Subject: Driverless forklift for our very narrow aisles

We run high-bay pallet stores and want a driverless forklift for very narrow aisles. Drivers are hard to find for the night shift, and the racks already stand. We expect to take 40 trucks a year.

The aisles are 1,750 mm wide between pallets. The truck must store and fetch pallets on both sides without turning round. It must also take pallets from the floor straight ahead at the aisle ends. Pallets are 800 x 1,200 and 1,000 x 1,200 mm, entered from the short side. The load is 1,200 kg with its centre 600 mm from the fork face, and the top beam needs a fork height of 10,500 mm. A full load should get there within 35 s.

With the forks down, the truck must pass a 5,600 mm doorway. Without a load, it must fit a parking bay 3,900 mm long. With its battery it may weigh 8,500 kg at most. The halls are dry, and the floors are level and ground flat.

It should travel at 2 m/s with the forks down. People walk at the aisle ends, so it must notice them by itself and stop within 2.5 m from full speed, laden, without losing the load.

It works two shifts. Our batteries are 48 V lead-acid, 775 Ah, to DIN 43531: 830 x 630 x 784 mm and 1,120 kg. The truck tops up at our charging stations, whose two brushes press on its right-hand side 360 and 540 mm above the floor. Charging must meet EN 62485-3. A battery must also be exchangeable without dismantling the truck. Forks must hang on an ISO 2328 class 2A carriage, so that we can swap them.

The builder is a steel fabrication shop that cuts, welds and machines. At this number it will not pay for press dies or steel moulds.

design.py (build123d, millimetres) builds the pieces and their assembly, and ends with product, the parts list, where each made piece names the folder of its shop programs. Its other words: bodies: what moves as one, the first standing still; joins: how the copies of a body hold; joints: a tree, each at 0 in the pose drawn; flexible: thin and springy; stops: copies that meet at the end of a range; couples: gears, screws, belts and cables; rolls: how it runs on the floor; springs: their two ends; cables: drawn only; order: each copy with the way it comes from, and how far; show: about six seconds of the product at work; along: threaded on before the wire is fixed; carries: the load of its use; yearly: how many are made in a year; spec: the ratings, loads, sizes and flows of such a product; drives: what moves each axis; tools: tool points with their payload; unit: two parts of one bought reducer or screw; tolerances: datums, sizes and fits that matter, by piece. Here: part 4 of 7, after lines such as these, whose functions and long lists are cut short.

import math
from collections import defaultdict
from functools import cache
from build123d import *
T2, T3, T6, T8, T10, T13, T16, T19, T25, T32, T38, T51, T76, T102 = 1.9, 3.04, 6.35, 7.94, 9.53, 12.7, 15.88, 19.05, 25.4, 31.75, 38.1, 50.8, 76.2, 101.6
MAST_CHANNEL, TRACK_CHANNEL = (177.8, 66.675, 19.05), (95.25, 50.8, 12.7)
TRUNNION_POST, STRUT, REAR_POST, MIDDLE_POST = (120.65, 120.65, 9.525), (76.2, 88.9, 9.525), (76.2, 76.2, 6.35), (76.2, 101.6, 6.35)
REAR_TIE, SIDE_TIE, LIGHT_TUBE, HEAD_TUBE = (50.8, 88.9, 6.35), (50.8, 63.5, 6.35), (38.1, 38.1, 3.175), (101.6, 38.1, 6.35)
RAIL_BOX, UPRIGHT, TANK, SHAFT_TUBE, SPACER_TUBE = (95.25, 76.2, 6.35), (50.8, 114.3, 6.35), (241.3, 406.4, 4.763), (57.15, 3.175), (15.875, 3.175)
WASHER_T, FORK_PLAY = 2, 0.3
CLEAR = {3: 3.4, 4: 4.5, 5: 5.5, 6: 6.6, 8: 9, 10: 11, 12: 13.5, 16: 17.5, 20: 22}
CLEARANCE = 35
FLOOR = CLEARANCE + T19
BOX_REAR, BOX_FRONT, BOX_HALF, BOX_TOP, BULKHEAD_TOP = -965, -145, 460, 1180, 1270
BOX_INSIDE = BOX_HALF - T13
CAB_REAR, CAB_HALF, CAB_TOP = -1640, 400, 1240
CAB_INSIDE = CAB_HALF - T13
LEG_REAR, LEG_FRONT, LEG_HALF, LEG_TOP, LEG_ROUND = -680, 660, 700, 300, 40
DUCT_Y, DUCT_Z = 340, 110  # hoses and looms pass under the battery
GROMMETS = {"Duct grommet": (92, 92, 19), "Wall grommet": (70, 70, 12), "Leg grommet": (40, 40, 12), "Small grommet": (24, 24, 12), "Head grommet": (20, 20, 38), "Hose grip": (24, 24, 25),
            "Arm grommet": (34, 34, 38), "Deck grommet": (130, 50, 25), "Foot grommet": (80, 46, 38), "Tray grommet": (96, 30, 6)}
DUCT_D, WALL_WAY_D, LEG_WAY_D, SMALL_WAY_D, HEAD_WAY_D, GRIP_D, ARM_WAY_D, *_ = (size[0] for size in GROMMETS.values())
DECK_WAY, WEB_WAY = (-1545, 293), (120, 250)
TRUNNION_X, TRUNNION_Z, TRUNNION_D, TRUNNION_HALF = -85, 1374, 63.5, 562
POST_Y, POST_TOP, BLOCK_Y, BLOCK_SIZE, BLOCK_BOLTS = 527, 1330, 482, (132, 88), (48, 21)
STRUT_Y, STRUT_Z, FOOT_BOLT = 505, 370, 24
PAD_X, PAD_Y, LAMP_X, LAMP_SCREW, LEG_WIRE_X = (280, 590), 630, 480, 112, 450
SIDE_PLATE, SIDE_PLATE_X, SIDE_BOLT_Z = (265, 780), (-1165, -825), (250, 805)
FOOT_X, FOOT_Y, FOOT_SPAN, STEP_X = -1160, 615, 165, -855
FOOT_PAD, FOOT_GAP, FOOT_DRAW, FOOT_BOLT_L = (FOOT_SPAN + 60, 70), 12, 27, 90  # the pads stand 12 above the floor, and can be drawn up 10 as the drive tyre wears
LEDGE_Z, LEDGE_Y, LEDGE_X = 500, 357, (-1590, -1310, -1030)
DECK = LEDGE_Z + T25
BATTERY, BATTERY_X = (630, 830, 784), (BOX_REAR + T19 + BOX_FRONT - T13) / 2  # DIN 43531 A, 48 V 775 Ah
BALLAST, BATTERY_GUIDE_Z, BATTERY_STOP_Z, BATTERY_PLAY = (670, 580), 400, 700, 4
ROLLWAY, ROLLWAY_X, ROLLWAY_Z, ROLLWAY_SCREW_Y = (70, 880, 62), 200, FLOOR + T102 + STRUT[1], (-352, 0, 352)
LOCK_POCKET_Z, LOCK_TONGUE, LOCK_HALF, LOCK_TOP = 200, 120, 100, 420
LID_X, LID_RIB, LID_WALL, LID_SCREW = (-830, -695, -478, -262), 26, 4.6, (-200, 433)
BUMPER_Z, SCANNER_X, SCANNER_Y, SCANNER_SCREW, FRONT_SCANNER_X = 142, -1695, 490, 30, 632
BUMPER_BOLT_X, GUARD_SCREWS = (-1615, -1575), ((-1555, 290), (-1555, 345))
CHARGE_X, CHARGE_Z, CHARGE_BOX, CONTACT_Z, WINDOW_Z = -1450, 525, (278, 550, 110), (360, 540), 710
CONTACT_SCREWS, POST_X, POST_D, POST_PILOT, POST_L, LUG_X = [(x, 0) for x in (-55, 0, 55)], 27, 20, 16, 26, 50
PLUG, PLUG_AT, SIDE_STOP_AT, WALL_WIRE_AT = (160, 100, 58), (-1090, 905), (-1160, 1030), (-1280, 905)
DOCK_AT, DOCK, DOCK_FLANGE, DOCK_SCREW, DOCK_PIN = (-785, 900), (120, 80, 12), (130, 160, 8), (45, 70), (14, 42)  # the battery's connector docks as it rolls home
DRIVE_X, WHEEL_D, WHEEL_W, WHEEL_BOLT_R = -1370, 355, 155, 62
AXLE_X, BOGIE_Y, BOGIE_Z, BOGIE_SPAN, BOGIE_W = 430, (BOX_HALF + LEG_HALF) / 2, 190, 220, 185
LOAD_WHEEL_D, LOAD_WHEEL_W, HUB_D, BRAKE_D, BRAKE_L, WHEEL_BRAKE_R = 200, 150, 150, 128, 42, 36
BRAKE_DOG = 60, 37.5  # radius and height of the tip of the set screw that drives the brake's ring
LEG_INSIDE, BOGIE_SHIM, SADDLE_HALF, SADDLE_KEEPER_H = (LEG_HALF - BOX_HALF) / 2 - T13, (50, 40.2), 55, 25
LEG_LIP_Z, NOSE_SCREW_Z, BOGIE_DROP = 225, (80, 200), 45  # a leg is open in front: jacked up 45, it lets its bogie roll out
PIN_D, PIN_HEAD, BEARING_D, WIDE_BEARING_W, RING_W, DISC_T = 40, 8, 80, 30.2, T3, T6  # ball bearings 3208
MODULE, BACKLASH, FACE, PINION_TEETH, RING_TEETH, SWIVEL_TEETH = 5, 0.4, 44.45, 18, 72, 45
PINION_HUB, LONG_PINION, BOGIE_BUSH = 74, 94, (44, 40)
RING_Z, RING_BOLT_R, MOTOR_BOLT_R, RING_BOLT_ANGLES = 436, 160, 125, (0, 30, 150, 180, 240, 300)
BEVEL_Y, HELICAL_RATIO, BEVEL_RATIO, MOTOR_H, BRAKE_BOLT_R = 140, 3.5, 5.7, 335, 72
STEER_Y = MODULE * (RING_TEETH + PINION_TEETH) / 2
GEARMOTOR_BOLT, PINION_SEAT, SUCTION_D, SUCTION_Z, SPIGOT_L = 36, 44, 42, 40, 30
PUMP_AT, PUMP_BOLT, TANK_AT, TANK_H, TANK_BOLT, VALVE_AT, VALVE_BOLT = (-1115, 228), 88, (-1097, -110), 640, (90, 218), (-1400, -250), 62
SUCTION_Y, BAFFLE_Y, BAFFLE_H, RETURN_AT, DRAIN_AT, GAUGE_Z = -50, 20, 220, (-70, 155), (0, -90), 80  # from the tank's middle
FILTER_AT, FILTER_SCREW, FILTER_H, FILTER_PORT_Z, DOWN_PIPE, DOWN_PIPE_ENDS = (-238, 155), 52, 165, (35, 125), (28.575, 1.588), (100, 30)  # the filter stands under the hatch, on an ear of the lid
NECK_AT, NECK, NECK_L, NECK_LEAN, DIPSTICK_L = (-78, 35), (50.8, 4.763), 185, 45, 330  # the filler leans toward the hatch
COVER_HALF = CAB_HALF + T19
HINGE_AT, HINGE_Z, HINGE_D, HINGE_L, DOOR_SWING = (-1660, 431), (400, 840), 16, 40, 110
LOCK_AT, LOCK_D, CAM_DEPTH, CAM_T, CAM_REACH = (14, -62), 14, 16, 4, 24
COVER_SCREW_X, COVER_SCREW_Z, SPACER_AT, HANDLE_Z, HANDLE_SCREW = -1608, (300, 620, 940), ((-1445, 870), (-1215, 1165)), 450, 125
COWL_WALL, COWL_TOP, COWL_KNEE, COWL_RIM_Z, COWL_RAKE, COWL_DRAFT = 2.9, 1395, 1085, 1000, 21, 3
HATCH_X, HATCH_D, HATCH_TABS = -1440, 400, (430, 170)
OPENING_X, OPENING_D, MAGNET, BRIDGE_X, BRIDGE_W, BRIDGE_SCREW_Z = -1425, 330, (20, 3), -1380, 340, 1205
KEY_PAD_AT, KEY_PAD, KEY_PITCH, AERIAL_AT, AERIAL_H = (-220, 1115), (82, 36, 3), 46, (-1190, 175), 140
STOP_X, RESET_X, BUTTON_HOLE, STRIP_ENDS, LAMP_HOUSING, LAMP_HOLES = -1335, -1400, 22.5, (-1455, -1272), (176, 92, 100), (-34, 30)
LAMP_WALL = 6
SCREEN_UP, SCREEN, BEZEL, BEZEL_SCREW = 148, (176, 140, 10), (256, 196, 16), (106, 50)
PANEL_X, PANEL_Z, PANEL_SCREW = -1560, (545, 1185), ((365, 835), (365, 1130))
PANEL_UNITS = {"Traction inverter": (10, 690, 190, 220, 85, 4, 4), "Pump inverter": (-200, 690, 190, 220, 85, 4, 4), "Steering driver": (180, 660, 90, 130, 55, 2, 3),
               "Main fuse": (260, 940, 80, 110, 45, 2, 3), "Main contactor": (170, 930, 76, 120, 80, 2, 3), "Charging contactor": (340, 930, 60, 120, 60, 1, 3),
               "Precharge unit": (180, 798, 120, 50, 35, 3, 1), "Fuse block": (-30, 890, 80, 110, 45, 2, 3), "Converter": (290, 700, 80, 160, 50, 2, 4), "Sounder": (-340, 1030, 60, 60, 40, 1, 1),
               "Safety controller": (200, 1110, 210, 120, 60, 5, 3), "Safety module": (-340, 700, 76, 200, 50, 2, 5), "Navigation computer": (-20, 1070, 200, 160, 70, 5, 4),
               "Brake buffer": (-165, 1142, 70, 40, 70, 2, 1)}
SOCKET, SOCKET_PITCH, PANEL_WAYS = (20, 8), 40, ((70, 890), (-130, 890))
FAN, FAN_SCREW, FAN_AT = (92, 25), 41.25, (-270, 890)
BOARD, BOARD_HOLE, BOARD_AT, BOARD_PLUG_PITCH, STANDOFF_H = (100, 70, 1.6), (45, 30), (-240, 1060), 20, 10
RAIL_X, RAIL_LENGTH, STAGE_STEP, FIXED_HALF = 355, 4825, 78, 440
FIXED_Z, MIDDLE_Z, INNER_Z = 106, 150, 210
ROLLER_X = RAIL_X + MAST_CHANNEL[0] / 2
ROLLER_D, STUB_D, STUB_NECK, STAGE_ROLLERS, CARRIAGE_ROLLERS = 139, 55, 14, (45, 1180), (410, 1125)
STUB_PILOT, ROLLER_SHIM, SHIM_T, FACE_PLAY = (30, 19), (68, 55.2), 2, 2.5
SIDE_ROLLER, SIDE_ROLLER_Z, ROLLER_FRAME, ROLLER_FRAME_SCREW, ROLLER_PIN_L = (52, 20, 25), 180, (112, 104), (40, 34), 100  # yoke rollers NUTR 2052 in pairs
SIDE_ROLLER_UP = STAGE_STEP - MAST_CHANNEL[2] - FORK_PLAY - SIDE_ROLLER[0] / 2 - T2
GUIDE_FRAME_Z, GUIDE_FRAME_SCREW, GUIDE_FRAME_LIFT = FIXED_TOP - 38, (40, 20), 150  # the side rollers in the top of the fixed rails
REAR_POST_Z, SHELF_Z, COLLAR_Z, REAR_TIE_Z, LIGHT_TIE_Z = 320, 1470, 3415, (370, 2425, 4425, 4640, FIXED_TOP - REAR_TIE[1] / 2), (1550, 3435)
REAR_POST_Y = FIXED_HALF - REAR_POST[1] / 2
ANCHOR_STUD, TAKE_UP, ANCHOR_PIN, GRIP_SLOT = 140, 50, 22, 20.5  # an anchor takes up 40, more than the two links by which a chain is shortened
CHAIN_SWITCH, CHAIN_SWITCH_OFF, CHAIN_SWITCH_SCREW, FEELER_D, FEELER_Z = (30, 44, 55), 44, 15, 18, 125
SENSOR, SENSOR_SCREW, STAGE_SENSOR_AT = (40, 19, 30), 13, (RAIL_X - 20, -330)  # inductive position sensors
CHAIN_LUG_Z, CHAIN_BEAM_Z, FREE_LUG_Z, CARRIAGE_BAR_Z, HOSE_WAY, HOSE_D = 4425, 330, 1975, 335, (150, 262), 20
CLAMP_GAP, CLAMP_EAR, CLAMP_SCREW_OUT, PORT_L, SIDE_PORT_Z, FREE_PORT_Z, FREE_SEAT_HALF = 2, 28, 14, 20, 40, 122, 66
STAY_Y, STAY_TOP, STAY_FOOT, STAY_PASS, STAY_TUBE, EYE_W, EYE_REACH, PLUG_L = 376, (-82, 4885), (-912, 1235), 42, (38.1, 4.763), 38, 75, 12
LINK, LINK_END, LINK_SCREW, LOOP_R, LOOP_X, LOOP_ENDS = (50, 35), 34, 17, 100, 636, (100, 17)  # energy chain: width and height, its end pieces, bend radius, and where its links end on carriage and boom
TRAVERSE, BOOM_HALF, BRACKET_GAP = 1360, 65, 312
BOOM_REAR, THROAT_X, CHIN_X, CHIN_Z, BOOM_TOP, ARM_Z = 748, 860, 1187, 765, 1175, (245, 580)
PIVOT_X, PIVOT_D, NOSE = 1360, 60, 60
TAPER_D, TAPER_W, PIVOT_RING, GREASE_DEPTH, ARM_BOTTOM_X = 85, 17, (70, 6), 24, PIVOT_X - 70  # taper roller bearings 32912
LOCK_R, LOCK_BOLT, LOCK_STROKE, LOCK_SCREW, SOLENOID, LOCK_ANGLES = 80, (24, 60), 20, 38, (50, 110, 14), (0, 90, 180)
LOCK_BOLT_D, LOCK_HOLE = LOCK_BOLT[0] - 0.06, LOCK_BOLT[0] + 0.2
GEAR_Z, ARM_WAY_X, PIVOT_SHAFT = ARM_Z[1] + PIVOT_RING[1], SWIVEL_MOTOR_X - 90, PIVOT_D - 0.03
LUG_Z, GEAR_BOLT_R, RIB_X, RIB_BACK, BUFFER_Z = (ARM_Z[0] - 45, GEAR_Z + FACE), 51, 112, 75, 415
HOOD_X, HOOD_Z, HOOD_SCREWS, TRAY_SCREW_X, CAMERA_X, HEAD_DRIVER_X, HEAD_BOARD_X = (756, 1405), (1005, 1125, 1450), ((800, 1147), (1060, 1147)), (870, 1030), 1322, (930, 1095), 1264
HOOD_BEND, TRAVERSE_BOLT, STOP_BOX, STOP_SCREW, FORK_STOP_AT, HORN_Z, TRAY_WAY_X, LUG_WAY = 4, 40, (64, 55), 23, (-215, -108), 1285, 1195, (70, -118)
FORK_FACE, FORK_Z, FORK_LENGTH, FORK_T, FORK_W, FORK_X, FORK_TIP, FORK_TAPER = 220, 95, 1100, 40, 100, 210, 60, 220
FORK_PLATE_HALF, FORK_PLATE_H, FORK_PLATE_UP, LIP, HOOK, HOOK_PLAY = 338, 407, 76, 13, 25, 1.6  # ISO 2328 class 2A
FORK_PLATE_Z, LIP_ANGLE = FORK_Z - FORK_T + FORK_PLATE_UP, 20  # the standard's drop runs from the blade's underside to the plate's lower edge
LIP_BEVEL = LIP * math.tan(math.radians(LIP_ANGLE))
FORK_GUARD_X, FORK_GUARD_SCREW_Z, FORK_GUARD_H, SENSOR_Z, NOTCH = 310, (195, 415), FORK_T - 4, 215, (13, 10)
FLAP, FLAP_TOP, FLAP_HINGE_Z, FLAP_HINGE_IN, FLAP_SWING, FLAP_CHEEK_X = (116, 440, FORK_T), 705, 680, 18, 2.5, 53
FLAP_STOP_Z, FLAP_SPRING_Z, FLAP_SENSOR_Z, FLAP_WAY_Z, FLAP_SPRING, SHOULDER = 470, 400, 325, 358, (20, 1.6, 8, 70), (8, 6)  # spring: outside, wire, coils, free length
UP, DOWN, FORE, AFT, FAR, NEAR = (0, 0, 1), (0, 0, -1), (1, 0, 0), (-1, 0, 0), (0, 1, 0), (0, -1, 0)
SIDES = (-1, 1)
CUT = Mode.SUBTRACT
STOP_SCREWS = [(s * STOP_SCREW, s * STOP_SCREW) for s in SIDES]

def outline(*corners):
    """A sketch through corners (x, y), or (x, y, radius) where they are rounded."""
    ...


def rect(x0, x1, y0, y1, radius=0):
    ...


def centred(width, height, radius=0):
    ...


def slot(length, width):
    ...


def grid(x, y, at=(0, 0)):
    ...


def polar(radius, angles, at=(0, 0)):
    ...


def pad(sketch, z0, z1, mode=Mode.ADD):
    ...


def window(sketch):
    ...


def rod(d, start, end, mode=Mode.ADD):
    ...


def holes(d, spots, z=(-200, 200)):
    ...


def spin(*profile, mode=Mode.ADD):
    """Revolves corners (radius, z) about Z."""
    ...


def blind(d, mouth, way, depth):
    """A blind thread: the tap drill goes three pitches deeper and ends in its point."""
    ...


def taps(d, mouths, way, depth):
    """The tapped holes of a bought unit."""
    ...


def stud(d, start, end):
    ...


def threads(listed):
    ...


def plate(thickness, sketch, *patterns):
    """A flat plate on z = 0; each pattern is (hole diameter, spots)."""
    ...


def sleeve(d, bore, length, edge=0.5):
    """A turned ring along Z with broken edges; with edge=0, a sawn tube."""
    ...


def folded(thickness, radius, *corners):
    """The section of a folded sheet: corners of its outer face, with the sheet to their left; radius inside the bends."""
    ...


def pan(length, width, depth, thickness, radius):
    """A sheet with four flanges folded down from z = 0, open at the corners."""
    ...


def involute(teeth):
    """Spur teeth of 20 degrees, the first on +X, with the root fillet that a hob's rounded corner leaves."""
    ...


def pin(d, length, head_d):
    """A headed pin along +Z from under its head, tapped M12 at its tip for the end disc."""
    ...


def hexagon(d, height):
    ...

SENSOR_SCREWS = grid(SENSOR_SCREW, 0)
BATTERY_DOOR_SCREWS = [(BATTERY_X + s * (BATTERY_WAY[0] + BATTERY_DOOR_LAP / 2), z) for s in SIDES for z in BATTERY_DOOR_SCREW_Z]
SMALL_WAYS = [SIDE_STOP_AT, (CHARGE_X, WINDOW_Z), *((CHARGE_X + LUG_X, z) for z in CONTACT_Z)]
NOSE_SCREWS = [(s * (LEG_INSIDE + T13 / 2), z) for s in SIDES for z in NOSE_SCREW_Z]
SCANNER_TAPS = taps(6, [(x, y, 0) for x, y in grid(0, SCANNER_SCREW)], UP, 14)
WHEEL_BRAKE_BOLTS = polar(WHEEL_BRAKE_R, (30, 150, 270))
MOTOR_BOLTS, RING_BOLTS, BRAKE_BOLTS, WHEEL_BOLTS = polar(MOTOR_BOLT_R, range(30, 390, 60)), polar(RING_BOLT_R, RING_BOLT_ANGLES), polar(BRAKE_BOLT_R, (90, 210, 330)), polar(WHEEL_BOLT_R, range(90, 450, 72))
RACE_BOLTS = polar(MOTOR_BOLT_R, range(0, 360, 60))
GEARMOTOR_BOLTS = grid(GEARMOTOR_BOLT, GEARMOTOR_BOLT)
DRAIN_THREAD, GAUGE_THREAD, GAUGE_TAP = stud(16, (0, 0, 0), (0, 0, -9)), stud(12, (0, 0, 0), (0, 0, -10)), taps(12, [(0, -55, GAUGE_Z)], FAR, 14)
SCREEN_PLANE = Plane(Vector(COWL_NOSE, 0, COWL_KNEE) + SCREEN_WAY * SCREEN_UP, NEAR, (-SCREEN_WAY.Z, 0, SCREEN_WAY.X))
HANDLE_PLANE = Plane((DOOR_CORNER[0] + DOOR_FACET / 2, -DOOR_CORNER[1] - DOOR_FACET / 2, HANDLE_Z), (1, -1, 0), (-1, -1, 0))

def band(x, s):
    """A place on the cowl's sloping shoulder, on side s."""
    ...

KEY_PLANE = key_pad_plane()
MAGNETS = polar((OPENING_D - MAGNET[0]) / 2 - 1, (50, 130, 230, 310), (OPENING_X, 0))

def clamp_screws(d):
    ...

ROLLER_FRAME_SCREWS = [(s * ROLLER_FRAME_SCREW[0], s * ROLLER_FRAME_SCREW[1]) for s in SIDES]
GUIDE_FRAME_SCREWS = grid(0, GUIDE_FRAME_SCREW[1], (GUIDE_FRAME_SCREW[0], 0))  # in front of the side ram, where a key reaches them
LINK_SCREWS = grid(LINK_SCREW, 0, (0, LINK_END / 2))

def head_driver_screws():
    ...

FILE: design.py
@cache
def make_head_tray():
    with BuildPart() as tray:
        pad(rect(842, HOOD_X[1] - 8, 1 - BOOM_HALF, BOOM_HALF - 1, 4), 0, T6)
        holes(CLEAR[5], [(x, s * (BOOM_HALF - T13 / 2)) for x in TRAY_SCREW_X for s in SIDES])
        holes(5, head_driver_screws())
        holes(3, grid(*BOARD_HOLE, (HEAD_BOARD_X, 0)))
        holes(CLEAR[6], grid(0, SCANNER_SCREW, (CAMERA_X, 0)))
        window(slot(*GROMMETS["Tray grommet"][:2]).moved(Pos(TRAY_WAY_X, 0) * Rot(0, 0, 90)))
        holes(16, [(CAMERA_X + 20, 0)])
    return tray.part


@cache
def make_pallet_camera():
    with BuildPart() as camera:
        spin((0, 0), (45, 0), (45, 120), (58, 130), (58, 196, 8), (0, 196))
        threads(SCANNER_TAPS)
    return camera.part


@cache
def make_cover_cheek():
    (rear, front), (lobe, skirt, top) = HOOD_X, HOOD_Z
    side = outline((rear, skirt), (CHIN_X + 32, skirt), (CHIN_X + 32, lobe), (front, lobe), (front, top, HOOD_BEND + T2), (rear, top, HOOD_BEND + T2))
    return plate(T2, side, (CLEAR[6], HOOD_SCREWS))


def make_boom_cover():
    """The strip between the cover's two cheeks."""
    (rear, front), (lobe, _, top) = HOOD_X, HOOD_Z
    with BuildPart() as cover:
        section = folded(T2, HOOD_BEND, (front, lobe), (front, top), (rear, top), (rear, BOOM_TOP + 3))
        extrude(section.moved(Plane.XZ.location), BOOM_HALF, both=True)
    return cover.part


@cache
def make_cable_horn():
    with BuildPart() as horn:
        section = folded(T3, (30, 4, 4, 30), (-148, -82), (-108, -66), (0, -66), (0, 66), (-108, 66), (-148, 50))
        extrude(section.moved(Plane.XZ.location), 25, both=True)
    return horn.part


# ==================================================================== fork carriage, with the pivot on its origin and the forks toward -y
PLATE_BACK = FORK_FACE - FORK_T - T16
BAR_BACK = PLATE_BACK - T25
GEAR_BOLTS = polar(GEAR_BOLT_R, [22.5 + 45 * k for k in range(8)])


@cache
def fork_plate_blank():
    z0, z1 = FORK_PLATE_Z, FORK_PLATE_Z + FORK_PLATE_H
    with BuildPart() as face:
        pad(rect(-FORK_PLATE_HALF, FORK_PLATE_HALF, z0, z1, 3), 0, T16)
        for s in SIDES:
            window(rect(s * 65, s * 150, z0 + 125, z1 - 125, 20))
            for x in (FORK_X - 100, FORK_X - 50, FORK_X):
                window(centred(NOTCH[0], 2 * NOTCH[1], 1).moved(Pos(s * x, z1)))  # latch notches
        holes(8, [(s * FORK_GUARD_X, z) for s in SIDES for z in FORK_GUARD_SCREW_Z])
        holes(6, grid(22, 0, (0, SENSOR_Z)))
        holes(5, grid(SENSOR_SCREW, 0, (0, FLAP_SENSOR_Z)))  # under the flap: its sensor, the sensor's lead, and the seat of its spring
        holes(16, [(0, FLAP_WAY_Z)])
        holes(10, [(0, FLAP_SPRING_Z)])
    return face.part


@cache
def make_fork_plate():
    with BuildPart() as face:
        add(fork_plate_blank())
        for edge, inward in ((FORK_PLATE_Z, LIP), (FORK_PLATE_Z + FORK_PLATE_H, -LIP)):  # the hook faces of ISO 2328
            extrude(outline((edge, 0), (edge, LIP_BEVEL), (edge + inward, 0)).moved(Plane.YZ.location), FORK_PLATE_HALF, both=True, mode=CUT)
    return face.part


@cache
def make_fork_bar():
    return plate(T25, rect(5 - FORK_PLATE_HALF, FORK_PLATE_HALF - 5, 0, 100))


@cache
def make_fork_rib():
    with BuildPart() as rib:
        pad(outline((-BAR_BACK, LUG_Z[0] + T38), (-RIB_BACK, LUG_Z[0] + T38), (-RIB_BACK, LUG_Z[1]), (-BAR_BACK, LUG_Z[1])), 0, T19)
        blind(6, (-RIB_BACK, BUFFER_Z, T19 / 2), AFT, 14)
    return rib.part


BUFFER_STUD = stud(6, (0, 0, 0), (0, 0, -12))


@cache
def make_swivel_buffer():
    with BuildPart() as buffer:
        spin((0, 0), (9, 0), (8, RIB_BACK - BOOM_HALF - 1, 2), (0, RIB_BACK - BOOM_HALF - 1))
        threads(BUFFER_STUD)
    return buffer.part


def lug_outline(nose, wing=RIB_X + 30):
    flank = lambda half: ((half, -BAR_BACK), (half, -RIB_BACK, 8), (RIB_X - 12, -RIB_BACK, 20), *nose, (66, 66, 62))
    return outline(*flank(RIB_X + 30), *((-c[0], *c[1:]) for c in reversed(flank(wing))))


@cache
def make_lower_lug():
    """One of its two lobes stands under the arm's sensor when the forks point straight to a side."""
    with BuildPart() as lug:
        pad(lug_outline(((RIB_X - 12, -6, 8), (66, -6, 6))), 0, T38)  # lobes
        holes(PIVOT_RING[0], [(0, 0)])
    return lug.part


@cache
def make_upper_lug():
    with BuildPart() as lug:
        pad(lug_outline(((66, -20, 40),), STOP_BOX[0] / 2 - FORK_STOP_AT[0]), 0, T38)
        holes(PIVOT_D, [(0, 0)])
        holes(CLEAR[12], GEAR_BOLTS)
        holes(HEAD_WAY_D, [LUG_WAY])
        rod(12, (0, 0, T38 / 2), (0, 70, T38 / 2), CUT)  # a set screw makes the pin turn with the lugs
        for s in SIDES:
            blind(5, (FORK_STOP_AT[0] + s * STOP_SCREW, FORK_STOP_AT[1] + s * STOP_SCREW, T38), DOWN, 12)
    return lug.part


@cache
def make_swivel_gear():
    with BuildPart() as gear:
        pad(involute(SWIVEL_TEETH), 0, FACE)
        spin((0, 0), (PIVOT_D / 2 + 0.52, 0), (PIVOT_D / 2 + 0.02, 0.5), (PIVOT_D / 2 + 0.02, FACE - 0.5), (PIVOT_D / 2 + 0.52, FACE), (0, FACE), mode=CUT)
        for x, y in GEAR_BOLTS:
            blind(12, (x, y, FACE), DOWN, 24)
        holes(LOCK_HOLE, polar(LOCK_R, LOCK_ANGLES))
    return gear.part


@cache
def make_pivot_pin():
    return pin(PIVOT_SHAFT, LUG_Z[1] + T38 - LUG_Z[0], 74)


@cache
def make_pivot_disc():
    return plate(DISC_T, Circle(38), (CLEAR[12], [(0, 0)]))


HOOK_TOP, LATCH_X = FORK_PLATE_Z - FORK_Z + FORK_PLATE_H + HOOK, -FORK_T - NOTCH[0] / 2
LATCH_TAP, LATCH_THREAD = taps(16, [(LATCH_X, HOOK_TOP, FORK_W / 2)], NEAR, HOOK), stud(16, (0, 0, 0), (0, 0, 3 - HOOK))


@cache
def make_fork():
    """A forged fork arm with hooks to ISO 2328 class 2A. The blade runs along +X from the shank's face; its top is y = 0."""
    low, high, back, behind = FORK_PLATE_UP - FORK_T - HOOK_PLAY, HOOK_TOP - HOOK, -FORK_T - T16 - HOOK_PLAY, -FORK_T - 40
    with BuildPart() as fork:
        pad(outline((0, 0, 20), (FORK_LENGTH, 0, 4), (FORK_LENGTH, -12, 4), (FORK_LENGTH / 2, -FORK_T), (-FORK_T, -FORK_T, 40), (-FORK_T, low - HOOK, 5), (behind, low - HOOK, 8), (behind, low + LIP), (back, low + LIP),
                    (back + LIP_BEVEL, low), (-FORK_T, low), (-FORK_T, high), (back + LIP_BEVEL, high), (back, high - LIP), (behind, high - LIP), (behind, HOOK_TOP, 8), (0, HOOK_TOP, 8)), 0, FORK_W)
        for edge, s in ((0, 1), (FORK_W, -1)):
            wedge = outline((FORK_LENGTH - FORK_TAPER, edge), (FORK_LENGTH + 1, edge), (FORK_LENGTH + 1, edge + s * (FORK_W - FORK_TIP) / 2))
            extrude(wedge.moved(Plane.XZ.location), FORK_T, both=True, mode=CUT)
        threads(LATCH_TAP)
    return fork.part


@cache
def make_fork_latch():
    """An index plunger: its spring presses the pin into a notch of the fork plate. Drawn as one piece"""
    with BuildPart() as latch:
        hexagon(12, 8)
        spin((0, -HOOK - NOTCH[1]), (5, -HOOK - NOTCH[1]), (6, 1 - HOOK - NOTCH[1]), (6, 10), (12, 14), (12, 24, 4), (0, 24))
        threads(LATCH_THREAD)
    return latch.part


@cache
def make_fork_guard():
    """Keeps a fork on the plate. Its flange stays behind the shanks' faces, so that a pallet goes home to the heels."""
    with BuildPart() as guard:
        section = folded(T6, 9, (-24, 0), (32, 0), (32, FORK_GUARD_H))
        extrude(section.moved(Plane.XZ.location), 245, both=True)
        holes(CLEAR[8], grid(0, (FORK_GUARD_SCREW_Z[1] - FORK_GUARD_SCREW_Z[0]) / 2))
    return guard.part


def swung(y, z, angle):
    """A place beside the flap's hinge, as the flap sees it when it has swung out by `angle`."""
    return Vector(y, z).rotate(Axis.Z, angle)


@cache
def make_load_flap():
    """Hangs on the X axis. A load that reaches the forks' heels presses it flush with their shanks, and onto its sensor."""
    width, length, depth = FLAP
    middle, stop = FLAP_TOP - length / 2 - FLAP_HINGE_Z, FLAP_STOP_Z - FLAP_HINGE_Z
    with BuildPart() as tray:
        pan(width, length, depth, T3, 4)
    with BuildPart() as flap:
        add(tray.part.moved(Pos(0, middle, FLAP_HINGE_IN)))
        rod(SHOULDER[0] + 0.2, (-width, 0, 0), (width, 0, 0), CUT)
        with BuildSketch(Plane.YZ):  # the stop screws end its outward swing in these slots; inward it lands on the fork plate
            with Locations(swung(stop, 0, 0.45 * FLAP_SWING)):
                SlotOverall(SHOULDER[0] - 1.1 * stop * math.radians(FLAP_SWING), SHOULDER[0] + 0.6, rotation=90 + 0.45 * FLAP_SWING)
        extrude(amount=width, both=True, mode=CUT)
        holes(CLEAR[8], [(0, FLAP_SPRING_Z - FLAP_HINGE_Z)])
    return flap.part


@cache
def make_flap_cheek():
    hinge_height = FORK_T - FLAP_HINGE_IN
    return plate(T10, rect(FLAP_STOP_Z - 20, FLAP_HINGE_Z + 12, 0, hinge_height + 10, 3), (6, [(z, hinge_height) for z in (FLAP_STOP_Z, FLAP_HINGE_Z)]))


SHOULDER_THREAD = stud(6, (0, 0, 0), (0, 0, -9.5))
FLAP_SPRING_L = round(FORK_T - T3 + (FLAP_HINGE_Z - FLAP_SPRING_Z - FLAP_SPRING[0] / 2) * math.tan(math.radians(FLAP_SWING)), 1)


@cache
def make_shoulder_screw():
    d, length = SHOULDER
    with BuildPart() as screw:
        spin((0, 0), (d / 2, 0), (d / 2, length), (6.5, length), (6.5, length + 5), (6, length + 5.5), (0, length + 5.5))
        with BuildSketch(Plane.XY.offset(length + 5.5)):
            RegularPolygon(2, 6, major_radius=False)
        extrude(amount=-3.3, mode=CUT)
        threads(SHOULDER_THREAD)
    return screw.part


@cache
def make_flap_spring():
    outside, wire, *_ = FLAP_SPRING
    return sleeve(outside, outside - 2 * wire, FLAP_SPRING_L, 0)


@cache
def make_pallet_sensor():
    with BuildPart() as sensor:
        pad(rect(-36, 36, -30, 30, 6), 0, 8)
        pad(rect(-36, 36, -105, -22, 10), 0, 38)
        pad(rect(-26, 26, -90, -40, 6), 36, 38, CUT)
        holes(CLEAR[6], grid(22, 0))
    return sensor.part


# ==================================================================== places, joins and the order of assembly
PLACES, BODIES, JOINS = defaultdict(list), defaultdict(list, frame=[]), []
OUTSIDE, INSIDE = [NEAR, FAR], [FAR, NEAR]


def level(z, x=0, y=0, turn=0):
    return Pos(x, y, z) * Rot(0, 0, turn)


def aim(at, way, across=None):
    return Plane(origin=at, x_dir=across, z_dir=way).location


def side(y, x=0, z=0):
    """For a plate drawn in x and z, whose thickness runs toward -y."""
    return aim((x, y, z), NEAR, FORE)


def cross(x, y=0, z=0):
    """For a plate drawn in y and z, whose thickness runs toward +x."""
    return aim((x, y, z), FORE, FAR)


def sides(y, thickness, x=0, z=0, middle=0):
    return [side(middle - y, x, z), side(middle + y + thickness, x, z)]


def outward(s, y, x=0, z=0):
    return aim((x, s * y, z), (0, s, 0), (-s, 0, 0))


def pair(z, x, y):
    """Two copies, each with its own +y pointing away from the truck's middle."""
    return [level(z, x, s * y, 90 - 90 * s) for s in SIDES]


def over(places, z, spots=((0, 0),)):
    return [at * Pos(x, y, z) for at in places for x, y in spots]


def under(places, z=0, spots=((0, 0),)):
    return [at * Rot(180, 0, 0) for at in over(places, z, spots)]


def heading(at, way=UP):
    return tuple(round(c, 4) + 0.0 for c in (at * Pos(way)).position - at.position)


def shared(these, those):
    """Pairs two lists off evenly, in order: near side with near side, far with far."""
    count = max(len(these), len(those))
    return [(these[k * len(these) // count], those[k * len(those) // count]) for k in range(count)]


def copies_in(steps):
    return [copy for step in steps for copy in (copies_in(step["steps"]) if "group" in step else step["put"]) if not copy.startswith("@")]

class Group:
    """A weldment or a sub-assembly, built aside step by step."""

    def __init__(self, name, body="frame"):
        self.name, self.body, self.steps = name, body, []

    def stand(self, name, places, body, joins):
        first = len(PLACES[name]) + 1
        PLACES[name] += places
        copies = [f"{name}-{first + k}" for k in range(len(places))]
        BODIES[body or self.body] += copies
        for kind, partners in joins.items():
            JOINS.extend([a, b, kind] for others in partners for a, b in shared(copies, [others] if isinstance(others, str) else others))
        return copies

    def step(self, copies, way, travel):
        self.steps.append({"put": copies, **({"path": way} if isinstance(way[0], tuple) else {"from": way, "travel": travel})})

    def put(self, name, places, way=None, travel=150, body=None, **joins):
        """Copies of a piece come from `way`: one direction, one for each side, or a path; along their own +Z if it is left out."""
        copies, batches = self.stand(name, places, body, joins), defaultdict(list)
        for copy, direction in shared(copies, way if isinstance(way, list) else [way] if way else [heading(at) for at in places]):
            batches[direction].append(copy)
        for direction, batch in batches.items():
            self.step(batch, direction, travel)
        return copies

    def unit(self, way, *parts, travel=150):
        """The parts (name, place, body) of one bought unit go in together."""
        copies = [self.stand(name, [at], body, {})[0] for name, at, body in parts]
        self.step(copies, way, travel)
        return copies

    def take(self, group, way=UP, travel=300):
        self.steps.append({"group": group.name, "steps": group.steps})
        self.step([f"@{group.name}"], way, travel)

    def screws(self, d, length, places, kind="Cap screw", body=None, then=()):
        """Screws come along their axis; `then` is the rest of their way where that is hemmed in. In metal they are set with medium thread locker, which isn't listed"""
        paths = [(tuple(c * (length + 10) for c in heading(at)), *then) for at in places] if then else None
        return self.put(f"{kind} M{d}x{length}", places, paths, length + 10, body)

    def nuts(self, d, places):
        return self.put(f"Nut M{d}", places, travel=60)

    def lock_nuts(self, nuts):
        self.put("Thin nut M20", over(nuts, 18), travel=30)

    def grommets(self, name, places, walls):
        self.put(name, places, travel=GROMMETS[name][2] + 30, press=[walls])

    def bearing(self, at, turning, still, kind="Bearing"):
        return self.unit(heading(at), (f"{kind} outer ring", at, turning), (f"{kind} inner ring", at, still), travel=90)

    def end_disc(self, at, name="End disc", body=None, screw="Cap screw"):
        self.put(name, [at], travel=30, body=body)
        self.screws(12, 30, over([at], DISC_T), screw, body)

    def sensor(self, at):
        self.put("Position sensor", [at], travel=40)
        self.screws(5, 30, over([at], SENSOR[2] - 10, SENSOR_SCREWS))

    def chain_switch(self, at, then=()):
        self.unit(UP, ("Chain switch", at, None), ("Chain feeler", at, None))
        self.screws(5, 65, over([at], CHAIN_SWITCH[2], grid(0, CHAIN_SWITCH_SCREW)), then=then)

    def caps(self, name, d, collars, barrels):
        """Draws a ram's barrel into its collars."""
        self.put(name, collars, [heading(at, FAR) for at in collars], clamp=[barrels])
        self.screws(10, 50, [at * aim((x, CLAMP_GAP / 2 + CLAMP_EAR, T25 / 2), FAR) for at in collars for x, _ in clamp_screws(d)])

    def wheel(self, name, hub, at, width, spacer, way, tyre=None):
        """A sheave, or a load wheel with its tyre and brake, on two bearings: a body of its own on this group's pin."""
        wheel, pocket = Group(name, name), BRAKE_L if tyre else 0
        shell = wheel.put(hub, [at])
        rings = [wheel.bearing(under([at], pocket + WIDE_BEARING_W)[0], name, self.body, "Wide bearing")[0]]
        wheel.put(spacer, over([at], pocket + WIDE_BEARING_W), body=self.body)
        rings += wheel.bearing(over([at], width - WIDE_BEARING_W)[0], name, self.body, "Wide bearing")[:1]
        if tyre:
            rings += wheel.unit(heading(at, DOWN), ("Wheel brake rotor", at, name), ("Wheel brake stator", at, self.body))[:1]
            wheel.screws(6, 12, [at * aim((0, BRAKE_DOG[0] + 12, BRAKE_DOG[1]), FAR)], "Set screw")
            wheel.put(tyre, [at], press=[shell])
        JOINS.extend([ring, shell[0], "press"] for ring in rings)
        self.take(wheel, way)
        WHEELS[name] = self.body, at, shell[0]

    def in_fork(self, at, width, axle, way, braked=False):
        """Side rings, pin and end disc of a wheel between two cheeks; a brake takes the place of one ring."""
        gap = RING_W + FORK_PLAY + T13
        self.put("Side ring", [*([] if braked else over([at], -RING_W)), *over([at], width)], way)
        self.put(axle, over([at], -gap), heading(at, DOWN), 200)
        self.end_disc(over([at], width + gap)[0], screw="Bolt" if braked else "Cap screw")
        if braked:
            self.screws(8, 25, under([at], -gap, WHEEL_BRAKE_BOLTS))

    def switch(self, kind, at, wall):
        knob = {"Stop": "Stop mushroom", "Reset": "Reset knob", "Start": "Start knob", "Key": "Switch key"}[kind]
        self.unit(heading(at), (f"{kind} switch", at, None), (knob, over([at], 6)[0], None), travel=60)
        self.put("Switch nut", under([at], -wall), travel=40)

    def stop_box(self, at):
        self.unit(heading(at), ("Stop box", at, None), ("Stop box mushroom", over([at], STOP_BOX[1])[0], None))
        self.screws(5, 65, over([at], STOP_BOX[1], STOP_SCREWS))

    def chain_end(self, at):
        self.put("Energy chain end", [at], travel=40)
        self.screws(5, 45, over([at], LINK[1], LINK_SCREWS))

    def io_board(self, at):
        self.put("Standoff", over([at], 0, grid(*BOARD_HOLE)), travel=20)
        self.put("IO board", over([at], STANDOFF_H), travel=40)
        self.screws(3, 8, over([at], STANDOFF_H + BOARD[2], grid(*BOARD_HOLE)))

    def electronics(self, name, at, like=None):
        self.put(name, [at])
        self.screws(5, 12, over([at], 5, grid(0, PANEL_UNITS[like or name][3] / 2 + 9)))

    def gear_drive(self, name, at, screws):
        """A gearmotor behind its plate, and its keyed pinion."""
        body = f"{name.lower()} pinion"
        self.unit(heading(at, DOWN), (f"{name} gearmotor", at, None), (f"{name} gearmotor output", at, body))
        self.screws(8, screws[1], over([at], screws[2], GEARMOTOR_BOLTS), screws[0])
        self.put("Key", over([at], PINION_SEAT + FACE / 2), heading(at, FORE), 20, body)
        pinion = self.put("Pinion", over([at], PINION_SEAT), body=body)
        self.end_disc(over([at], PINION_SEAT + FACE)[0], body=body, screw="Bolt")  # the low head passes 5 over the swinging gearbox
        return pinion[0]

    def anchors(self, places, thickness):
        """Each stands on its stud, between a nut over the plate and two under it."""
        nuts = [at * Rot(0, 0, 90) for at in under(places, -thickness)]
        for at in places:
            anchor = Group(f"chain anchor {len(PLACES['Chain anchor']) + 1}", self.body)
            anchor.put("Chain anchor", over([at], TAKE_UP))
            anchor.put("Thin nut M20", [at * Rot(0, 0, 90)], DOWN)
            self.take(anchor, travel=ANCHOR_STUD - TAKE_UP + 10)
        self.put("Nut M20", nuts, travel=70)
        self.put("Thin nut M20", over(nuts, 18), travel=52)

    def stage(self, half, z, name="Stage rail"):
        return self.put(name, [level(z, ROLLER_X, s * half, 90 + 90 * s) for s in SIDES])

    def rollers(self, carriers, half, heights):
        """The stubs are the last welds of a frame, so that no welding current or heat passes the rollers. The shims set the face rollers' play."""
        places = [outward(s, half, ROLLER_X, z) for s in SIDES for z in heights]
        stubs = self.put("Roller stub", places, weld=[carriers])
        self.put("Roller shim", over(places, STUB_NECK - SHIM_T))
        self.put("Mast roller", places, press=[stubs])

    def roller_pair(self, name, at):
        pair_of, axis = Group(f"side rollers {len(PLACES['Roller pin']) + 1}", self.body), at * cross(0, 0, SIDE_ROLLER_UP)
        frame = pair_of.put(name, [at])
        for z in (-SIDE_ROLLER[2], 0):
            pair_of.put("Side roller", over([axis], z), heading(at), 70)
        pair_of.put("Roller pin", over([axis], ROLLER_PIN_L / 2), travel=120, press=[frame])
        return pair_of

    def side_rollers(self, half, z):
        """A pair of rollers, pinned in its frame, is screwed to each rail's back over the shim that sets the side play."""
        backs = [outward(s, half, ROLLER_X, z) for s in SIDES]
        self.put("Frame shim", backs)
        for at in over(backs, T2):
            self.take(self.roller_pair("Roller frame", at), heading(at), 100)
        self.screws(12, 70, over(backs, T2 + T51, ROLLER_FRAME_SCREWS), "Flat screw")

    def guide_rollers(self, stage):
        """Each pair drops into the top of its rail while the crane still holds the nested stage a little high."""
        for s in SIDES:
            web = aim((ROLLER_X, s * (FIXED_HALF - MAST_CHANNEL[2]), GUIDE_FRAME_Z), (0, -s, 0), FORE)
            pair_of = self.roller_pair("Guide frame", over([web], T2)[0])
            pair_of.put("Guide shim", [web], heading(web, DOWN), 20)
            self.take(pair_of, ((0, 0, ROLLER_FRAME[1]), (200, 0, 0)))
            self.steps[-1]["aside"] = {copy: [0, 0, GUIDE_FRAME_LIFT] for copy in copies_in(stage.steps)}
            self.screws(10, 35, under([web], -MAST_CHANNEL[2], GUIDE_FRAME_SCREWS))


WHEELS = {}
STAY_LUGS = [side(s * STAY_Y + y) for s in SIDES for y in (-EYE_W / 2, EYE_W / 2 + T16)]

# ---- chassis weldment
truck = Group("truck")
base = truck.put("Base plate", [level(CLEARANCE)])
ballast = truck.put("Ballast", [level(FLOOR, BATTERY_X)], weld=[base])
walls = [truck.put(f"Battery wall {hand}", [at], UP, weld=[base])[0] for hand, at in zip(("near", "far"), sides(BOX_INSIDE, T13))]
ROLLWAYS = [level(ROLLWAY_Z, BATTERY_X + s * ROLLWAY_X) for s in SIDES]
truck.put("Battery bearer", [at * aim((0, -BOX_INSIDE, -STRUT[1] / 2), FAR, FORE) for at in ROLLWAYS], UP, weld=[ballast, *walls])
bulkhead = truck.put("Bulkhead", [cross(BOX_REAR)], AFT, weld=[base, walls])
front_wall = truck.put("Front wall", [cross(BOX_FRONT - T13)], FORE, weld=[base, walls])
cabinet = truck.put("Cabinet wall", sides(CAB_INSIDE, T13), UP, weld=[base, bulkhead])
truck.put("Battery guide", [level(BATTERY_GUIDE_Z, BOX_REAR + T19), level(BATTERY_GUIDE_Z, BOX_FRONT - T13, turn=180)], [FORE, AFT], weld=[bulkhead + front_wall])
truck.put("Battery stop", [side(T25 - BOX_INSIDE, BATTERY_X, BATTERY_STOP_Z)], FAR, weld=[walls[0]])
pocket = truck.put("Lock pocket", [level(LOCK_POCKET_Z, BATTERY_X, BOX_INSIDE, 90)], NEAR, weld=[walls[1]])
truck.put("Lid tab", pair(BOX_TOP - T13, *LID_SCREW), weld=[walls])
anchor_plate = truck.put("Anchor plate", [level(BOX_TOP - T19)], weld=[walls, bulkhead])
truck.put("Stay foot", STAY_LUGS, UP, weld=[anchor_plate, bulkhead])
truck.put("Drive ledge", [level(LEDGE_Z - T25, 0, s * LEDGE_Y) for s in SIDES], INSIDE, weld=[cabinet])
truck.put("Panel tab", [cross(PANEL_X, s * y, z) for s in SIDES for y, z in PANEL_SCREW], INSIDE, weld=[cabinet])
truck.put("Cover rail", sides(CAB_HALF, T19), OUTSIDE, weld=[cabinet])
LOCK = HANDLE_PLANE.location * Pos(*LOCK_AT)
truck.put("Door keeper", [HANDLE_PLANE.location * aim((0, LOCK_AT[1] - T10 / 2, 0), FAR, FORE)], AFT, weld=[cabinet[0]])
CHARGE_FACE = outward(-1, CAB_HALF + CHARGE_BOX[2], CHARGE_X, CHARGE_Z)
truck.put("Charging box", [CHARGE_FACE], weld=[cabinet[0]])
ribs = [truck.put("Leg rib", [cross(x, y) for y in (T13 - LEG_HALF, BOX_HALF)], UP, weld=[base, walls]) for x in (LEG_REAR, BOX_FRONT - T13)]
webs = truck.put("Leg web", sides(BOX_HALF, T13), UP, weld=[base, ribs[1]])
leg_sides = truck.put("Leg side", sides(LEG_HALF - T13, T13), OUTSIDE, weld=[base, *ribs])
SADDLES = [at for s in SIDES for at in sides(LEG_INSIDE - T13, T13, AXLE_X, BOGIE_Z, s * BOGIE_Y)]
truck.put("Bogie boss", SADDLES, UP, weld=[[leg_sides[0], webs[0], webs[1], leg_sides[1]]])
legs = [truck.put(name, [level(0, 0, s * (LEG_HALF + BOX_HALF) / 2)], weld=[wall, web, outer])[0] for s, name, wall, web, outer in zip(SIDES, ("Leg top near", "Leg top far"), walls, webs, leg_sides)]
truck.put("Leg pad", [level(LEG_TOP, 0, s * PAD_Y) for s in SIDES], weld=[legs])
posts = truck.put("Trunnion post", pair(LEG_TOP, TRUNNION_X, POST_Y), weld=[legs])
truck.put("Post cap", pair(POST_TOP - T25, TRUNNION_X, POST_Y), weld=[posts])
struts = truck.put("Strut", [cross(TRUNNION_X + TRUNNION_POST[0] / 2, s * STRUT_Y, STRUT_Z) for s in SIDES], UP, weld=[posts])
truck.put("Strut end", [cross(RAIL_X - T25, s * STRUT_Y, STRUT_Z) for s in SIDES], UP, weld=[struts, legs])
truck.put("Step", pair(FLOOR, STEP_X, FOOT_Y), weld=[base])
FEET = pair(FLOOR, FOOT_X, FOOT_Y)
truck.put("Foot block", FEET, weld=[base])
truck.grommets("Duct grommet", [aim((x, s * DUCT_Y, DUCT_Z), FORE) for x in (BOX_REAR + T19, BOX_FRONT) for s in SIDES], bulkhead + front_wall)
truck.grommets("Wall grommet", [aim((WALL_WIRE_AT[0], -CAB_INSIDE, WALL_WIRE_AT[1]), FAR)], cabinet[0])
truck.grommets("Small grommet", [aim((x, -CAB_INSIDE, z), FAR) for x, z in SMALL_WAYS], cabinet[0])
truck.grommets("Leg grommet", [aim((WEB_WAY[0], s * BOX_HALF, WEB_WAY[1]), (0, -s, 0)) for s in SIDES], webs)
truck.put("Leg grommet", [level(LEG_TOP, LEG_WIRE_X, s * PAD_Y) for s in SIDES], travel=60, press=[legs])

# ---- running gear
truck.put("Foot link", over(FEET, T32))
for at in over(FEET, 0, grid(FOOT_SPAN / 2, 0)):
    jack = Group(f"setting bolt {len(PLACES['Bolt M20x90']) + 1}")
    jack.screws(20, FOOT_BOLT_L, over([at], FOOT_GAP + T13 + FOOT_BOLT_L - FLOOR), "Bolt")
    jack.put("Thin nut M20", over([at], T32 + T8), DOWN, 90)
    truck.take(jack, travel=90)
SOLES = under(FEET, FOOT_GAP + T13 - FLOOR)
truck.put("Foot pad", SOLES, travel=30)
truck.screws(12, 100, over(SOLES, T13, grid(FOOT_DRAW, 0)), "Flat screw")
truck.nuts(12, over(FEET, T32 + T8, grid(FOOT_DRAW, 0)))
for s, name in zip(SIDES, ("near bogie", "far bogie")):
    bogie = Group(name, name)
    tube = bogie.put("Bogie tube", [aim((AXLE_X, s * BOGIE_Y - BOGIE_W / 2, BOGIE_Z), FAR)])
    bogie.put("Bogie cheek", sides(LOAD_WHEEL_W / 2 + RING_W + FORK_PLAY, T13, AXLE_X, BOGIE_Z, s * BOGIE_Y), OUTSIDE, weld=[tube])
    bogie.put("Bogie bush", [aim((AXLE_X, s * BOGIE_Y + k * (BOGIE_W / 2 - BOGIE_BUSH[1] - 1), BOGIE_Z), (0, k, 0)) for k in SIDES], travel=50, press=[tube])
    for end, x in (("rear", AXLE_X - BOGIE_SPAN / 2), ("front", AXLE_X + BOGIE_SPAN / 2)):
        at = outward(s, BOGIE_Y - LOAD_WHEEL_W / 2, x, LOAD_WHEEL_D / 2)
        bogie.wheel(f"{name} {end} wheel", "Wheel hub", at, LOAD_WHEEL_W, "Wheel spacer", DOWN, "Load tyre")
        bogie.in_fork(at, LOAD_WHEEL_W, "Wheel axle", DOWN, braked=True)
    bogie.put("Bogie pin", [side(s * BOGIE_Y, AXLE_X, BOGIE_Z)], travel=240, body="frame")
    bogie.put("Bogie shim", sides(BOGIE_W / 2, SHIM_T, AXLE_X, BOGIE_Z, s * BOGIE_Y), OUTSIDE, 40)
    truck.take(bogie, ((0, 0, -BOGIE_DROP), (550, 0, 0)))
    nose, at = Group(f"nose of the {name}"), cross(LEG_FRONT - T13, s * BOGIE_Y)
    nose.put("Bogie keeper", sides(LEG_INSIDE - 1.5 - T10, T10, AXLE_X, BOGIE_Z, s * BOGIE_Y), AFT, weld=[nose.put("Leg nose", [at])])
    truck.take(nose, FORE)
    truck.screws(6, 20, over([at], T6, NOSE_SCREWS), "Button screw")

# ---- drive unit
drive = Group("drive unit")
DRIVE_AXIS = level(0, DRIVE_X)
deck = drive.put("Drive plate", [level(LEDGE_Z)])
drive.grommets("Deck grommet", [level(DECK, DECK_WAY[0], s * DECK_WAY[1]) for s in SIDES], deck)
slewing = Group("slewing bearing")
race = slewing.unit(UP, ("Slewing race", DRIVE_AXIS, None), ("Slewing gear", DRIVE_AXIS, "steering"))[:1]
slewing.put("Centring ring", over([DRIVE_AXIS], LEDGE_Z), press=[race])
drive.take(slewing, DOWN)
drive.screws(10, 45, over([DRIVE_AXIS], DECK, RACE_BOLTS), "Flat screw")
drive.unit(UP, ("Traction stator", DRIVE_AXIS, None), ("Traction rotor", DRIVE_AXIS, "traction rotor"))
drive.screws(10, 35, over([DRIVE_AXIS], DECK + 15, MOTOR_BOLTS))
drive.put("Traction brake", over([DRIVE_AXIS], DECK + MOTOR_H))
drive.screws(6, 70, over([DRIVE_AXIS], DECK + MOTOR_H + 60, BRAKE_BOLTS))
steering_pinion = drive.gear_drive("Steering", aim((DRIVE_X, STEER_Y, DECK), DOWN, FORE), ("Cap screw", 40, T25))
drive.unit(DOWN, ("Gearbox housing", DRIVE_AXIS, "steering"), ("Gearbox input", DRIVE_AXIS, "traction rotor"), ("Gearbox layshaft", level(0, DRIVE_X, BEVEL_Y), "layshaft"), ("Gearbox output", DRIVE_AXIS, "drive wheel"))
JOINS.append(["Gearbox input-1", "Traction rotor-1", "press"])
drive.screws(10, 40, under([DRIVE_AXIS], RING_Z - 18, RING_BOLTS), body="steering")
DRIVE_WHEEL = side(0, DRIVE_X, WHEEL_D / 2)
drive.put("Drive wheel", [DRIVE_WHEEL], body="drive wheel")
drive.screws(12, 35, over([DRIVE_WHEEL], -5, WHEEL_BOLTS), body="drive wheel")
truck.take(drive, ((0, 0, 85), (-900, 0, 0)))
truck.screws(16, 50, [level(DECK, x, s * LEDGE_Y) for x in LEDGE_X for s in SIDES])

# ---- ballast, bumper and scanners
truck.put("Side packer", [outward(s, CAB_HALF, SIDE_PLATE_X[0]) for s in SIDES], UP, 800)
for hands, x, inside, y, length, then in ((SIDES, SIDE_PLATE_X[0], CAB_INSIDE, CAB_HALF + T51, 90, ((0, 0, -60), (-700, 0, 0))), (SIDES[:1], SIDE_PLATE_X[1], BOX_INSIDE, BOX_HALF, 40, ((0, 0, 100), (30, 0, 0), (0, 0, 1000)))):
    truck.put("Side plate", [outward(s, y, x) for s in hands], UP, 800)
    truck.screws(16, length, under([outward(s, inside, x, z) for s in hands for z in SIDE_BOLT_Z]), then=then)
rollways = truck.put("Battery rollway", ROLLWAYS, ((0, 0, 60), (0, 1000, 0)))
truck.screws(8, 16, over(ROLLWAYS, 5, [(0, y) for y in ROLLWAY_SCREW_Y]))
bumper = Group("bumper")
bumper.put("Bumper", [level(BUMPER_Z)])
SCANNERS = [aim((SCANNER_X, s * SCANNER_Y, BUMPER_Z), DOWN, FORE) for s in SIDES]
bumper.put("Safety scanner", SCANNERS)
bumper.screws(6, 60, under(SCANNERS, -T51, grid(0, SCANNER_SCREW)))
truck.take(bumper, AFT)
truck.screws(12, 35, under([outward(s, CAB_INSIDE, x, BUMPER_Z + T51 / 2) for s in SIDES for x in BUMPER_BOLT_X]), then=((0, 0, 100), (-300, 0, 0)))
truck.put("Scanner guard", [level(CLEARANCE - T10)], AFT, 250)
truck.screws(8, 30, [level(FLOOR, x, s * y) for s in SIDES for x, y in GUARD_SCREWS])
truck.put("Safety scanner", [level(FLOOR, FRONT_SCANNER_X)])
truck.screws(6, 30, under([level(CLEARANCE, FRONT_SCANNER_X)], 0, grid(0, SCANNER_SCREW)))

# ---- hydraulics
tank, TANK_FOOT = Group("tank"), level(DECK, *TANK_AT)
shell = tank.put("Tank shell", over([TANK_FOOT], T10))
tank.put("Tank baffle", [TANK_FOOT * side(BAFFLE_Y, 0, T10)], DOWN, 300, weld=[shell])
tank.put("Tank floor", [TANK_FOOT], DOWN, weld=[shell])
SPIGOT, FILTER = TANK_FOOT * aim((-TANK[0] / 2, SUCTION_Y, T10 + SUCTION_Z), AFT), TANK_FOOT * Pos(*FILTER_AT, TANK_H + 2 * T10)
tank.put("Suction spigot", [SPIGOT], weld=[shell])
lid = tank.put("Tank lid", over([TANK_FOOT], T10 + TANK_H), weld=[shell])
RETURN_PIPE, FILLER = TANK_FOOT * Pos(*RETURN_AT, T10 + DOWN_PIPE_ENDS[0]), TANK_FOOT * Pos(*NECK_AT, TANK_H + 2 * T10) * Rot(0, -NECK_LEAN, 0)
tank.put("Down pipe", [RETURN_PIPE], travel=TANK_H, weld=[lid])
neck = tank.put("Filler neck", [FILLER], weld=[lid])
tank.put("Filler cap", over([FILLER], NECK_L), travel=DIPSTICK_L + 10, press=[neck])
tank.put("Drain plug", under([TANK_FOOT], 0, [DRAIN_AT]), travel=30)
tank.put("Return filter", [FILTER])
tank.screws(8, 20, over([FILTER], 10, grid(FILTER_SCREW, 0)))
truck.take(tank, travel=800)
truck.screws(8, 25, over([TANK_FOOT], T10, grid(*TANK_BOLT)))
truck.put("Pump unit", [level(DECK, *PUMP_AT)], travel=800)
truck.screws(10, 40, over([level(DECK, *PUMP_AT)], 15, grid(PUMP_BOLT, PUMP_BOLT)))
valves, GAUGE = Group("valves"), level(DECK, *VALVE_AT) * aim(GAUGE_TAP[0]["from"], NEAR)
valves.put("Valve block", [level(DECK, *VALVE_AT)])
valves.put("Pressure sensor", [GAUGE], travel=30)
truck.take(valves, travel=800)
truck.screws(8, 25, over([level(DECK, *VALVE_AT)], 10, grid(VALVE_BOLT, 0)))

# ---- electrics
panel, PANEL = Group("panel"), aim((PANEL_X, 0, 0), AFT, NEAR)
panel.grommets("Duct grommet", over([PANEL], T8, PANEL_WAYS), panel.put("Electrical panel", [PANEL]))
panel.put("Fan", over([PANEL], T8, [FAN_AT]))
panel.screws(4, 30, over([PANEL], T8 + FAN[1], grid(FAN_SCREW, FAN_SCREW, FAN_AT)))
for name, (y, z, *_) in PANEL_UNITS.items():
    panel.electronics(name, PANEL * Pos(y, z, T8))
panel.io_board(PANEL * Pos(*BOARD_AT, T8))
truck.take(panel, AFT)
truck.screws(6, 20, over([PANEL], T8, [(s * y, z) for s in SIDES for y, z in PANEL_SCREW]))
for z in CONTACT_Z:
    contact, at = Group(f"contact at {z}"), CHARGE_FACE * Pos(0, z - CHARGE_Z)
    POST = under([at], T10, [(POST_X, 0)])
    contact.put("Contact post", POST, solder=[contact.put("Charging contact", over([at], T10))])
    contact.put("Contact insulator", [at], FAR)
    contact.screws(8, 30, over([at], T10 + T8, CONTACT_SCREWS), "Flat screw")
    contact.put("Washer M8", under([at], 0, CONTACT_SCREWS), travel=30)
    contact.nuts(8, under([at], -1.6, CONTACT_SCREWS))
    contact.put("Cable lug", [POST[0] * level(POST_L, turn=180)])
    contact.screws(10, 20, over(POST, POST_L + 4))
    truck.take(contact, NEAR)
    truck.screws(6, 16, over([at], T10, grid(108, 65)), "Washer screw")
at = CHARGE_FACE * Pos(0, WINDOW_Z - CHARGE_Z)
truck.put("Data window", [at])
truck.screws(6, 20, over([at], 12, grid(108, 0)), "Button screw")
truck.put("Battery plug", [outward(-1, CAB_HALF, *PLUG_AT)])
truck.screws(6, 70, over([outward(-1, CAB_HALF, *PLUG_AT)], PLUG[2], grid(0, 20)))
truck.stop_box(outward(-1, CAB_HALF, *SIDE_STOP_AT))
for s in SIDES:
    lamp, at = Group(f"leg lamp {s + 1}"), level(LEG_TOP + T38, LAMP_X, s * PAD_Y)
    lamp.put("Lamp housing", [at])
    lamp.switch("Stop", at * Pos(LAMP_HOLES[0], 0, LAMP_HOUSING[2]), LAMP_WALL)
    lamp.put("Leg lamp", [at * Pos(LAMP_HOLES[1], 0, LAMP_HOUSING[2])])
    lamp.put("Switch nut", under([at], LAMP_HOUSING[2] - LAMP_WALL, [(LAMP_HOLES[1], 0)]))
    truck.take(lamp)
    truck.screws(6, 16, over([at], 6, grid(LAMP_SCREW - 12, 0)), "Washer screw")
BATTERY_DOCK = aim((DOCK_AT[0], -BOX_INSIDE, DOCK_AT[1]), FAR, FORE)
truck.put("Battery socket", [BATTERY_DOCK])
truck.screws(6, 20, over([BATTERY_DOCK], DOCK_FLANGE[2], grid(*DOCK_SCREW)))
truck.put("Battery", [level(ROLLWAY_Z + ROLLWAY[2], BATTERY_X)], FAR, 1000, rests=[rollways])
truck.put("Battery lock", [side(BOX_INSIDE - 0.5, BATTERY_X)], ((0, 0, 115), (0, 200, 0)), rests=[pocket])
truck.put("Battery door", [side(BOX_HALF + T3)], FAR)
truck.screws(8, 16, [outward(1, BOX_HALF + T3, x, z) for x, z in BATTERY_DOOR_SCREWS], "Button screw")
truck.put("Battery lid", [level(BOX_TOP)])
truck.screws(6, 16, pair(BOX_TOP + LID_WALL, *LID_SCREW), "Washer screw")

# ---- covers
truck.put("Panel spacer", [outward(s, CAB_HALF, x, z) for s in SIDES for x, z in SPACER_AT])
HINGES, far_panel = [level(z, *HINGE_AT) for z in HINGE_Z], Group("far side panel")
truck.put("Side panel", sides(COVER_HALF, T3)[:1], NEAR)
hinge_pins = far_panel.put("Hinge pin", HINGES, FAR, weld=[far_panel.put("Side panel", sides(COVER_HALF, T3)[1:])])
truck.take(far_panel, FAR)
truck.screws(6, 20, [outward(s, COVER_HALF + T3, COVER_SCREW_X, z) for s in SIDES for z in COVER_SCREW_Z], "Button screw")
truck.screws(6, 35, [outward(s, COVER_HALF + T3, x, z) for s in SIDES for x, z in SPACER_AT], "Button screw")
door = Group("door", "door")
hinge_sockets = door.put("Hinge socket", HINGES, (-1, 1, 0), weld=[door.put("Door", [Pos()])])
door.unit(heading(LOCK), ("Door handle", HANDLE_PLANE.location, None), ("Door lock", LOCK, "latch"))
door.screws(5, 8, under([HANDLE_PLANE.location], -T2, grid(0, HANDLE_SCREW)), "Button screw")
door.put("Door cam", [LOCK], heading(LOCK, DOWN), 40, "latch")
door.screws(5, 10, under([LOCK], -CAM_DEPTH - CAM_T), "Button screw", "latch")
truck.take(door, ((0, 0, 30), (-300, 0, 0)))
screen, cowl, SCREEN_AT = Group("screen"), Group("cowl"), SCREEN_PLANE.location
bezel = screen.put("Screen bezel", [SCREEN_AT])
screen.put("Insert M5", under([SCREEN_AT], 0, grid(*BEZEL_SCREW)), travel=20, press=[bezel])
screen.put("Screen", [SCREEN_AT], heading(SCREEN_AT, DOWN))
hood = cowl.put("Cowl", [Pos()])
cowl.take(screen, heading(SCREEN_AT))
cowl.screws(5, 10, under([SCREEN_AT], -COWL_WALL, grid(*BEZEL_SCREW)), "Button screw")
for s, hand in zip(SIDES, ("near", "far")):
    cowl.put("Button plate", [band((STOP_X + RESET_X) / 2, s).location])
    for kind, x in (("Stop", STOP_X), ("Reset", RESET_X)):
        cowl.switch(kind, band(x, s).location * Pos(0, 0, T2), T2 + COWL_WALL)
    for end in ("Front", "Tail"):
        cowl.put(f"{end} light strip {hand}", [Pos()], (0, s, 0), glue=[hood])
KEY_SWITCH, START_BUTTON = over([KEY_PLANE.location], 0, grid(KEY_PITCH / 2, 0))
cowl.switch("Key", KEY_SWITCH, COWL_WALL)
cowl.switch("Start", START_BUTTON, COWL_WALL)
AERIALS = pair(COWL_TOP, *AERIAL_AT)
cowl.put("Aerial", AERIALS)
cowl.put("Switch nut", under(AERIALS, -COWL_WALL), travel=40)
bridge = cowl.put("Cowl bridge", [level(0, BRIDGE_X)], DOWN, 450, glue=[hood])
truck.take(cowl, travel=450)
for x, y in grid(BRIDGE_W / 2 - 30, CAB_INSIDE - T6, (BRIDGE_X, 0)):  # through the hatch
    truck.screws(6, 16, [aim((x, y, BRIDGE_SCREW_Z), (0, -y, 0))], then=((OPENING_X - x, -0.7 * y, 0), (0, 0, 300)))
hatch, HATCH_Z = Group("hatch"), COWL_TOP - COWL_WALL + MAGNET[1]
magnets = hatch.put("Magnet", [level(HATCH_Z - MAGNET[1], *spot) for spot in MAGNETS], DOWN, glue=[hatch.put("Hatch", [level(HATCH_Z, HATCH_X)])])
truck.take(hatch)
JOINS.extend([magnet, bridge[0], "magnet"] for magnet in magnets)

# ---- fixed mast
mast = Group("mast")
rails = mast.stage(FIXED_HALF, FIXED_Z, "Mast rail")
mast.put("Fixed foot", [level(FIXED_Z)], AFT, weld=[rails])
mast.put("Foot lug", [aim((RAIL_X, s * STRUT_Y, STRUT_Z), FORE, (0, s, 0)) for s in SIDES], OUTSIDE, weld=[rails])
arms = mast.put("Trunnion arm", sides(FIXED_HALF, T25), OUTSIDE, weld=[rails])

mast.put("Trunnion bar", [side(TRUNNION_HALF, TRUNNION_X, TRUNNION_Z)], travel=1150, weld=[arms])
mast.put("Lower shelf", [level(TRUNNION_Z + 34)], weld=[arms])
shelf = mast.put("Upper shelf", [level(SHELF_Z - T19)], weld=[arms])
rear_posts = mast.put("Rear post", [level(REAR_POST_Z, REAR_POST[0] / 2, s * REAR_POST_Y) for s in SIDES], travel=1200, weld=[shelf])
light_ties = mast.put("Light tie", [aim((LIGHT_TUBE[0] / 2, REAR_POST[1] - FIXED_HALF, z), FAR, FORE) for z in LIGHT_TIE_Z], FORE, weld=rear_posts)
mast.put("Collar", [level(COLLAR_Z)], UP, 1600, weld=[rails, rear_posts, light_ties[1]])
TIES = {z: aim((REAR_TIE[0] / 2, REAR_POST[1] - FIXED_HALF, z), FAR, FORE) for z in REAR_TIE_Z}
rear_ties = mast.put("Rear tie", [at for z, at in TIES.items() if z != CHAIN_LUG_Z], AFT, weld=rear_posts)
anchor_beam = mast.put("Anchor beam", [TIES[CHAIN_LUG_Z]], AFT, weld=rear_posts)
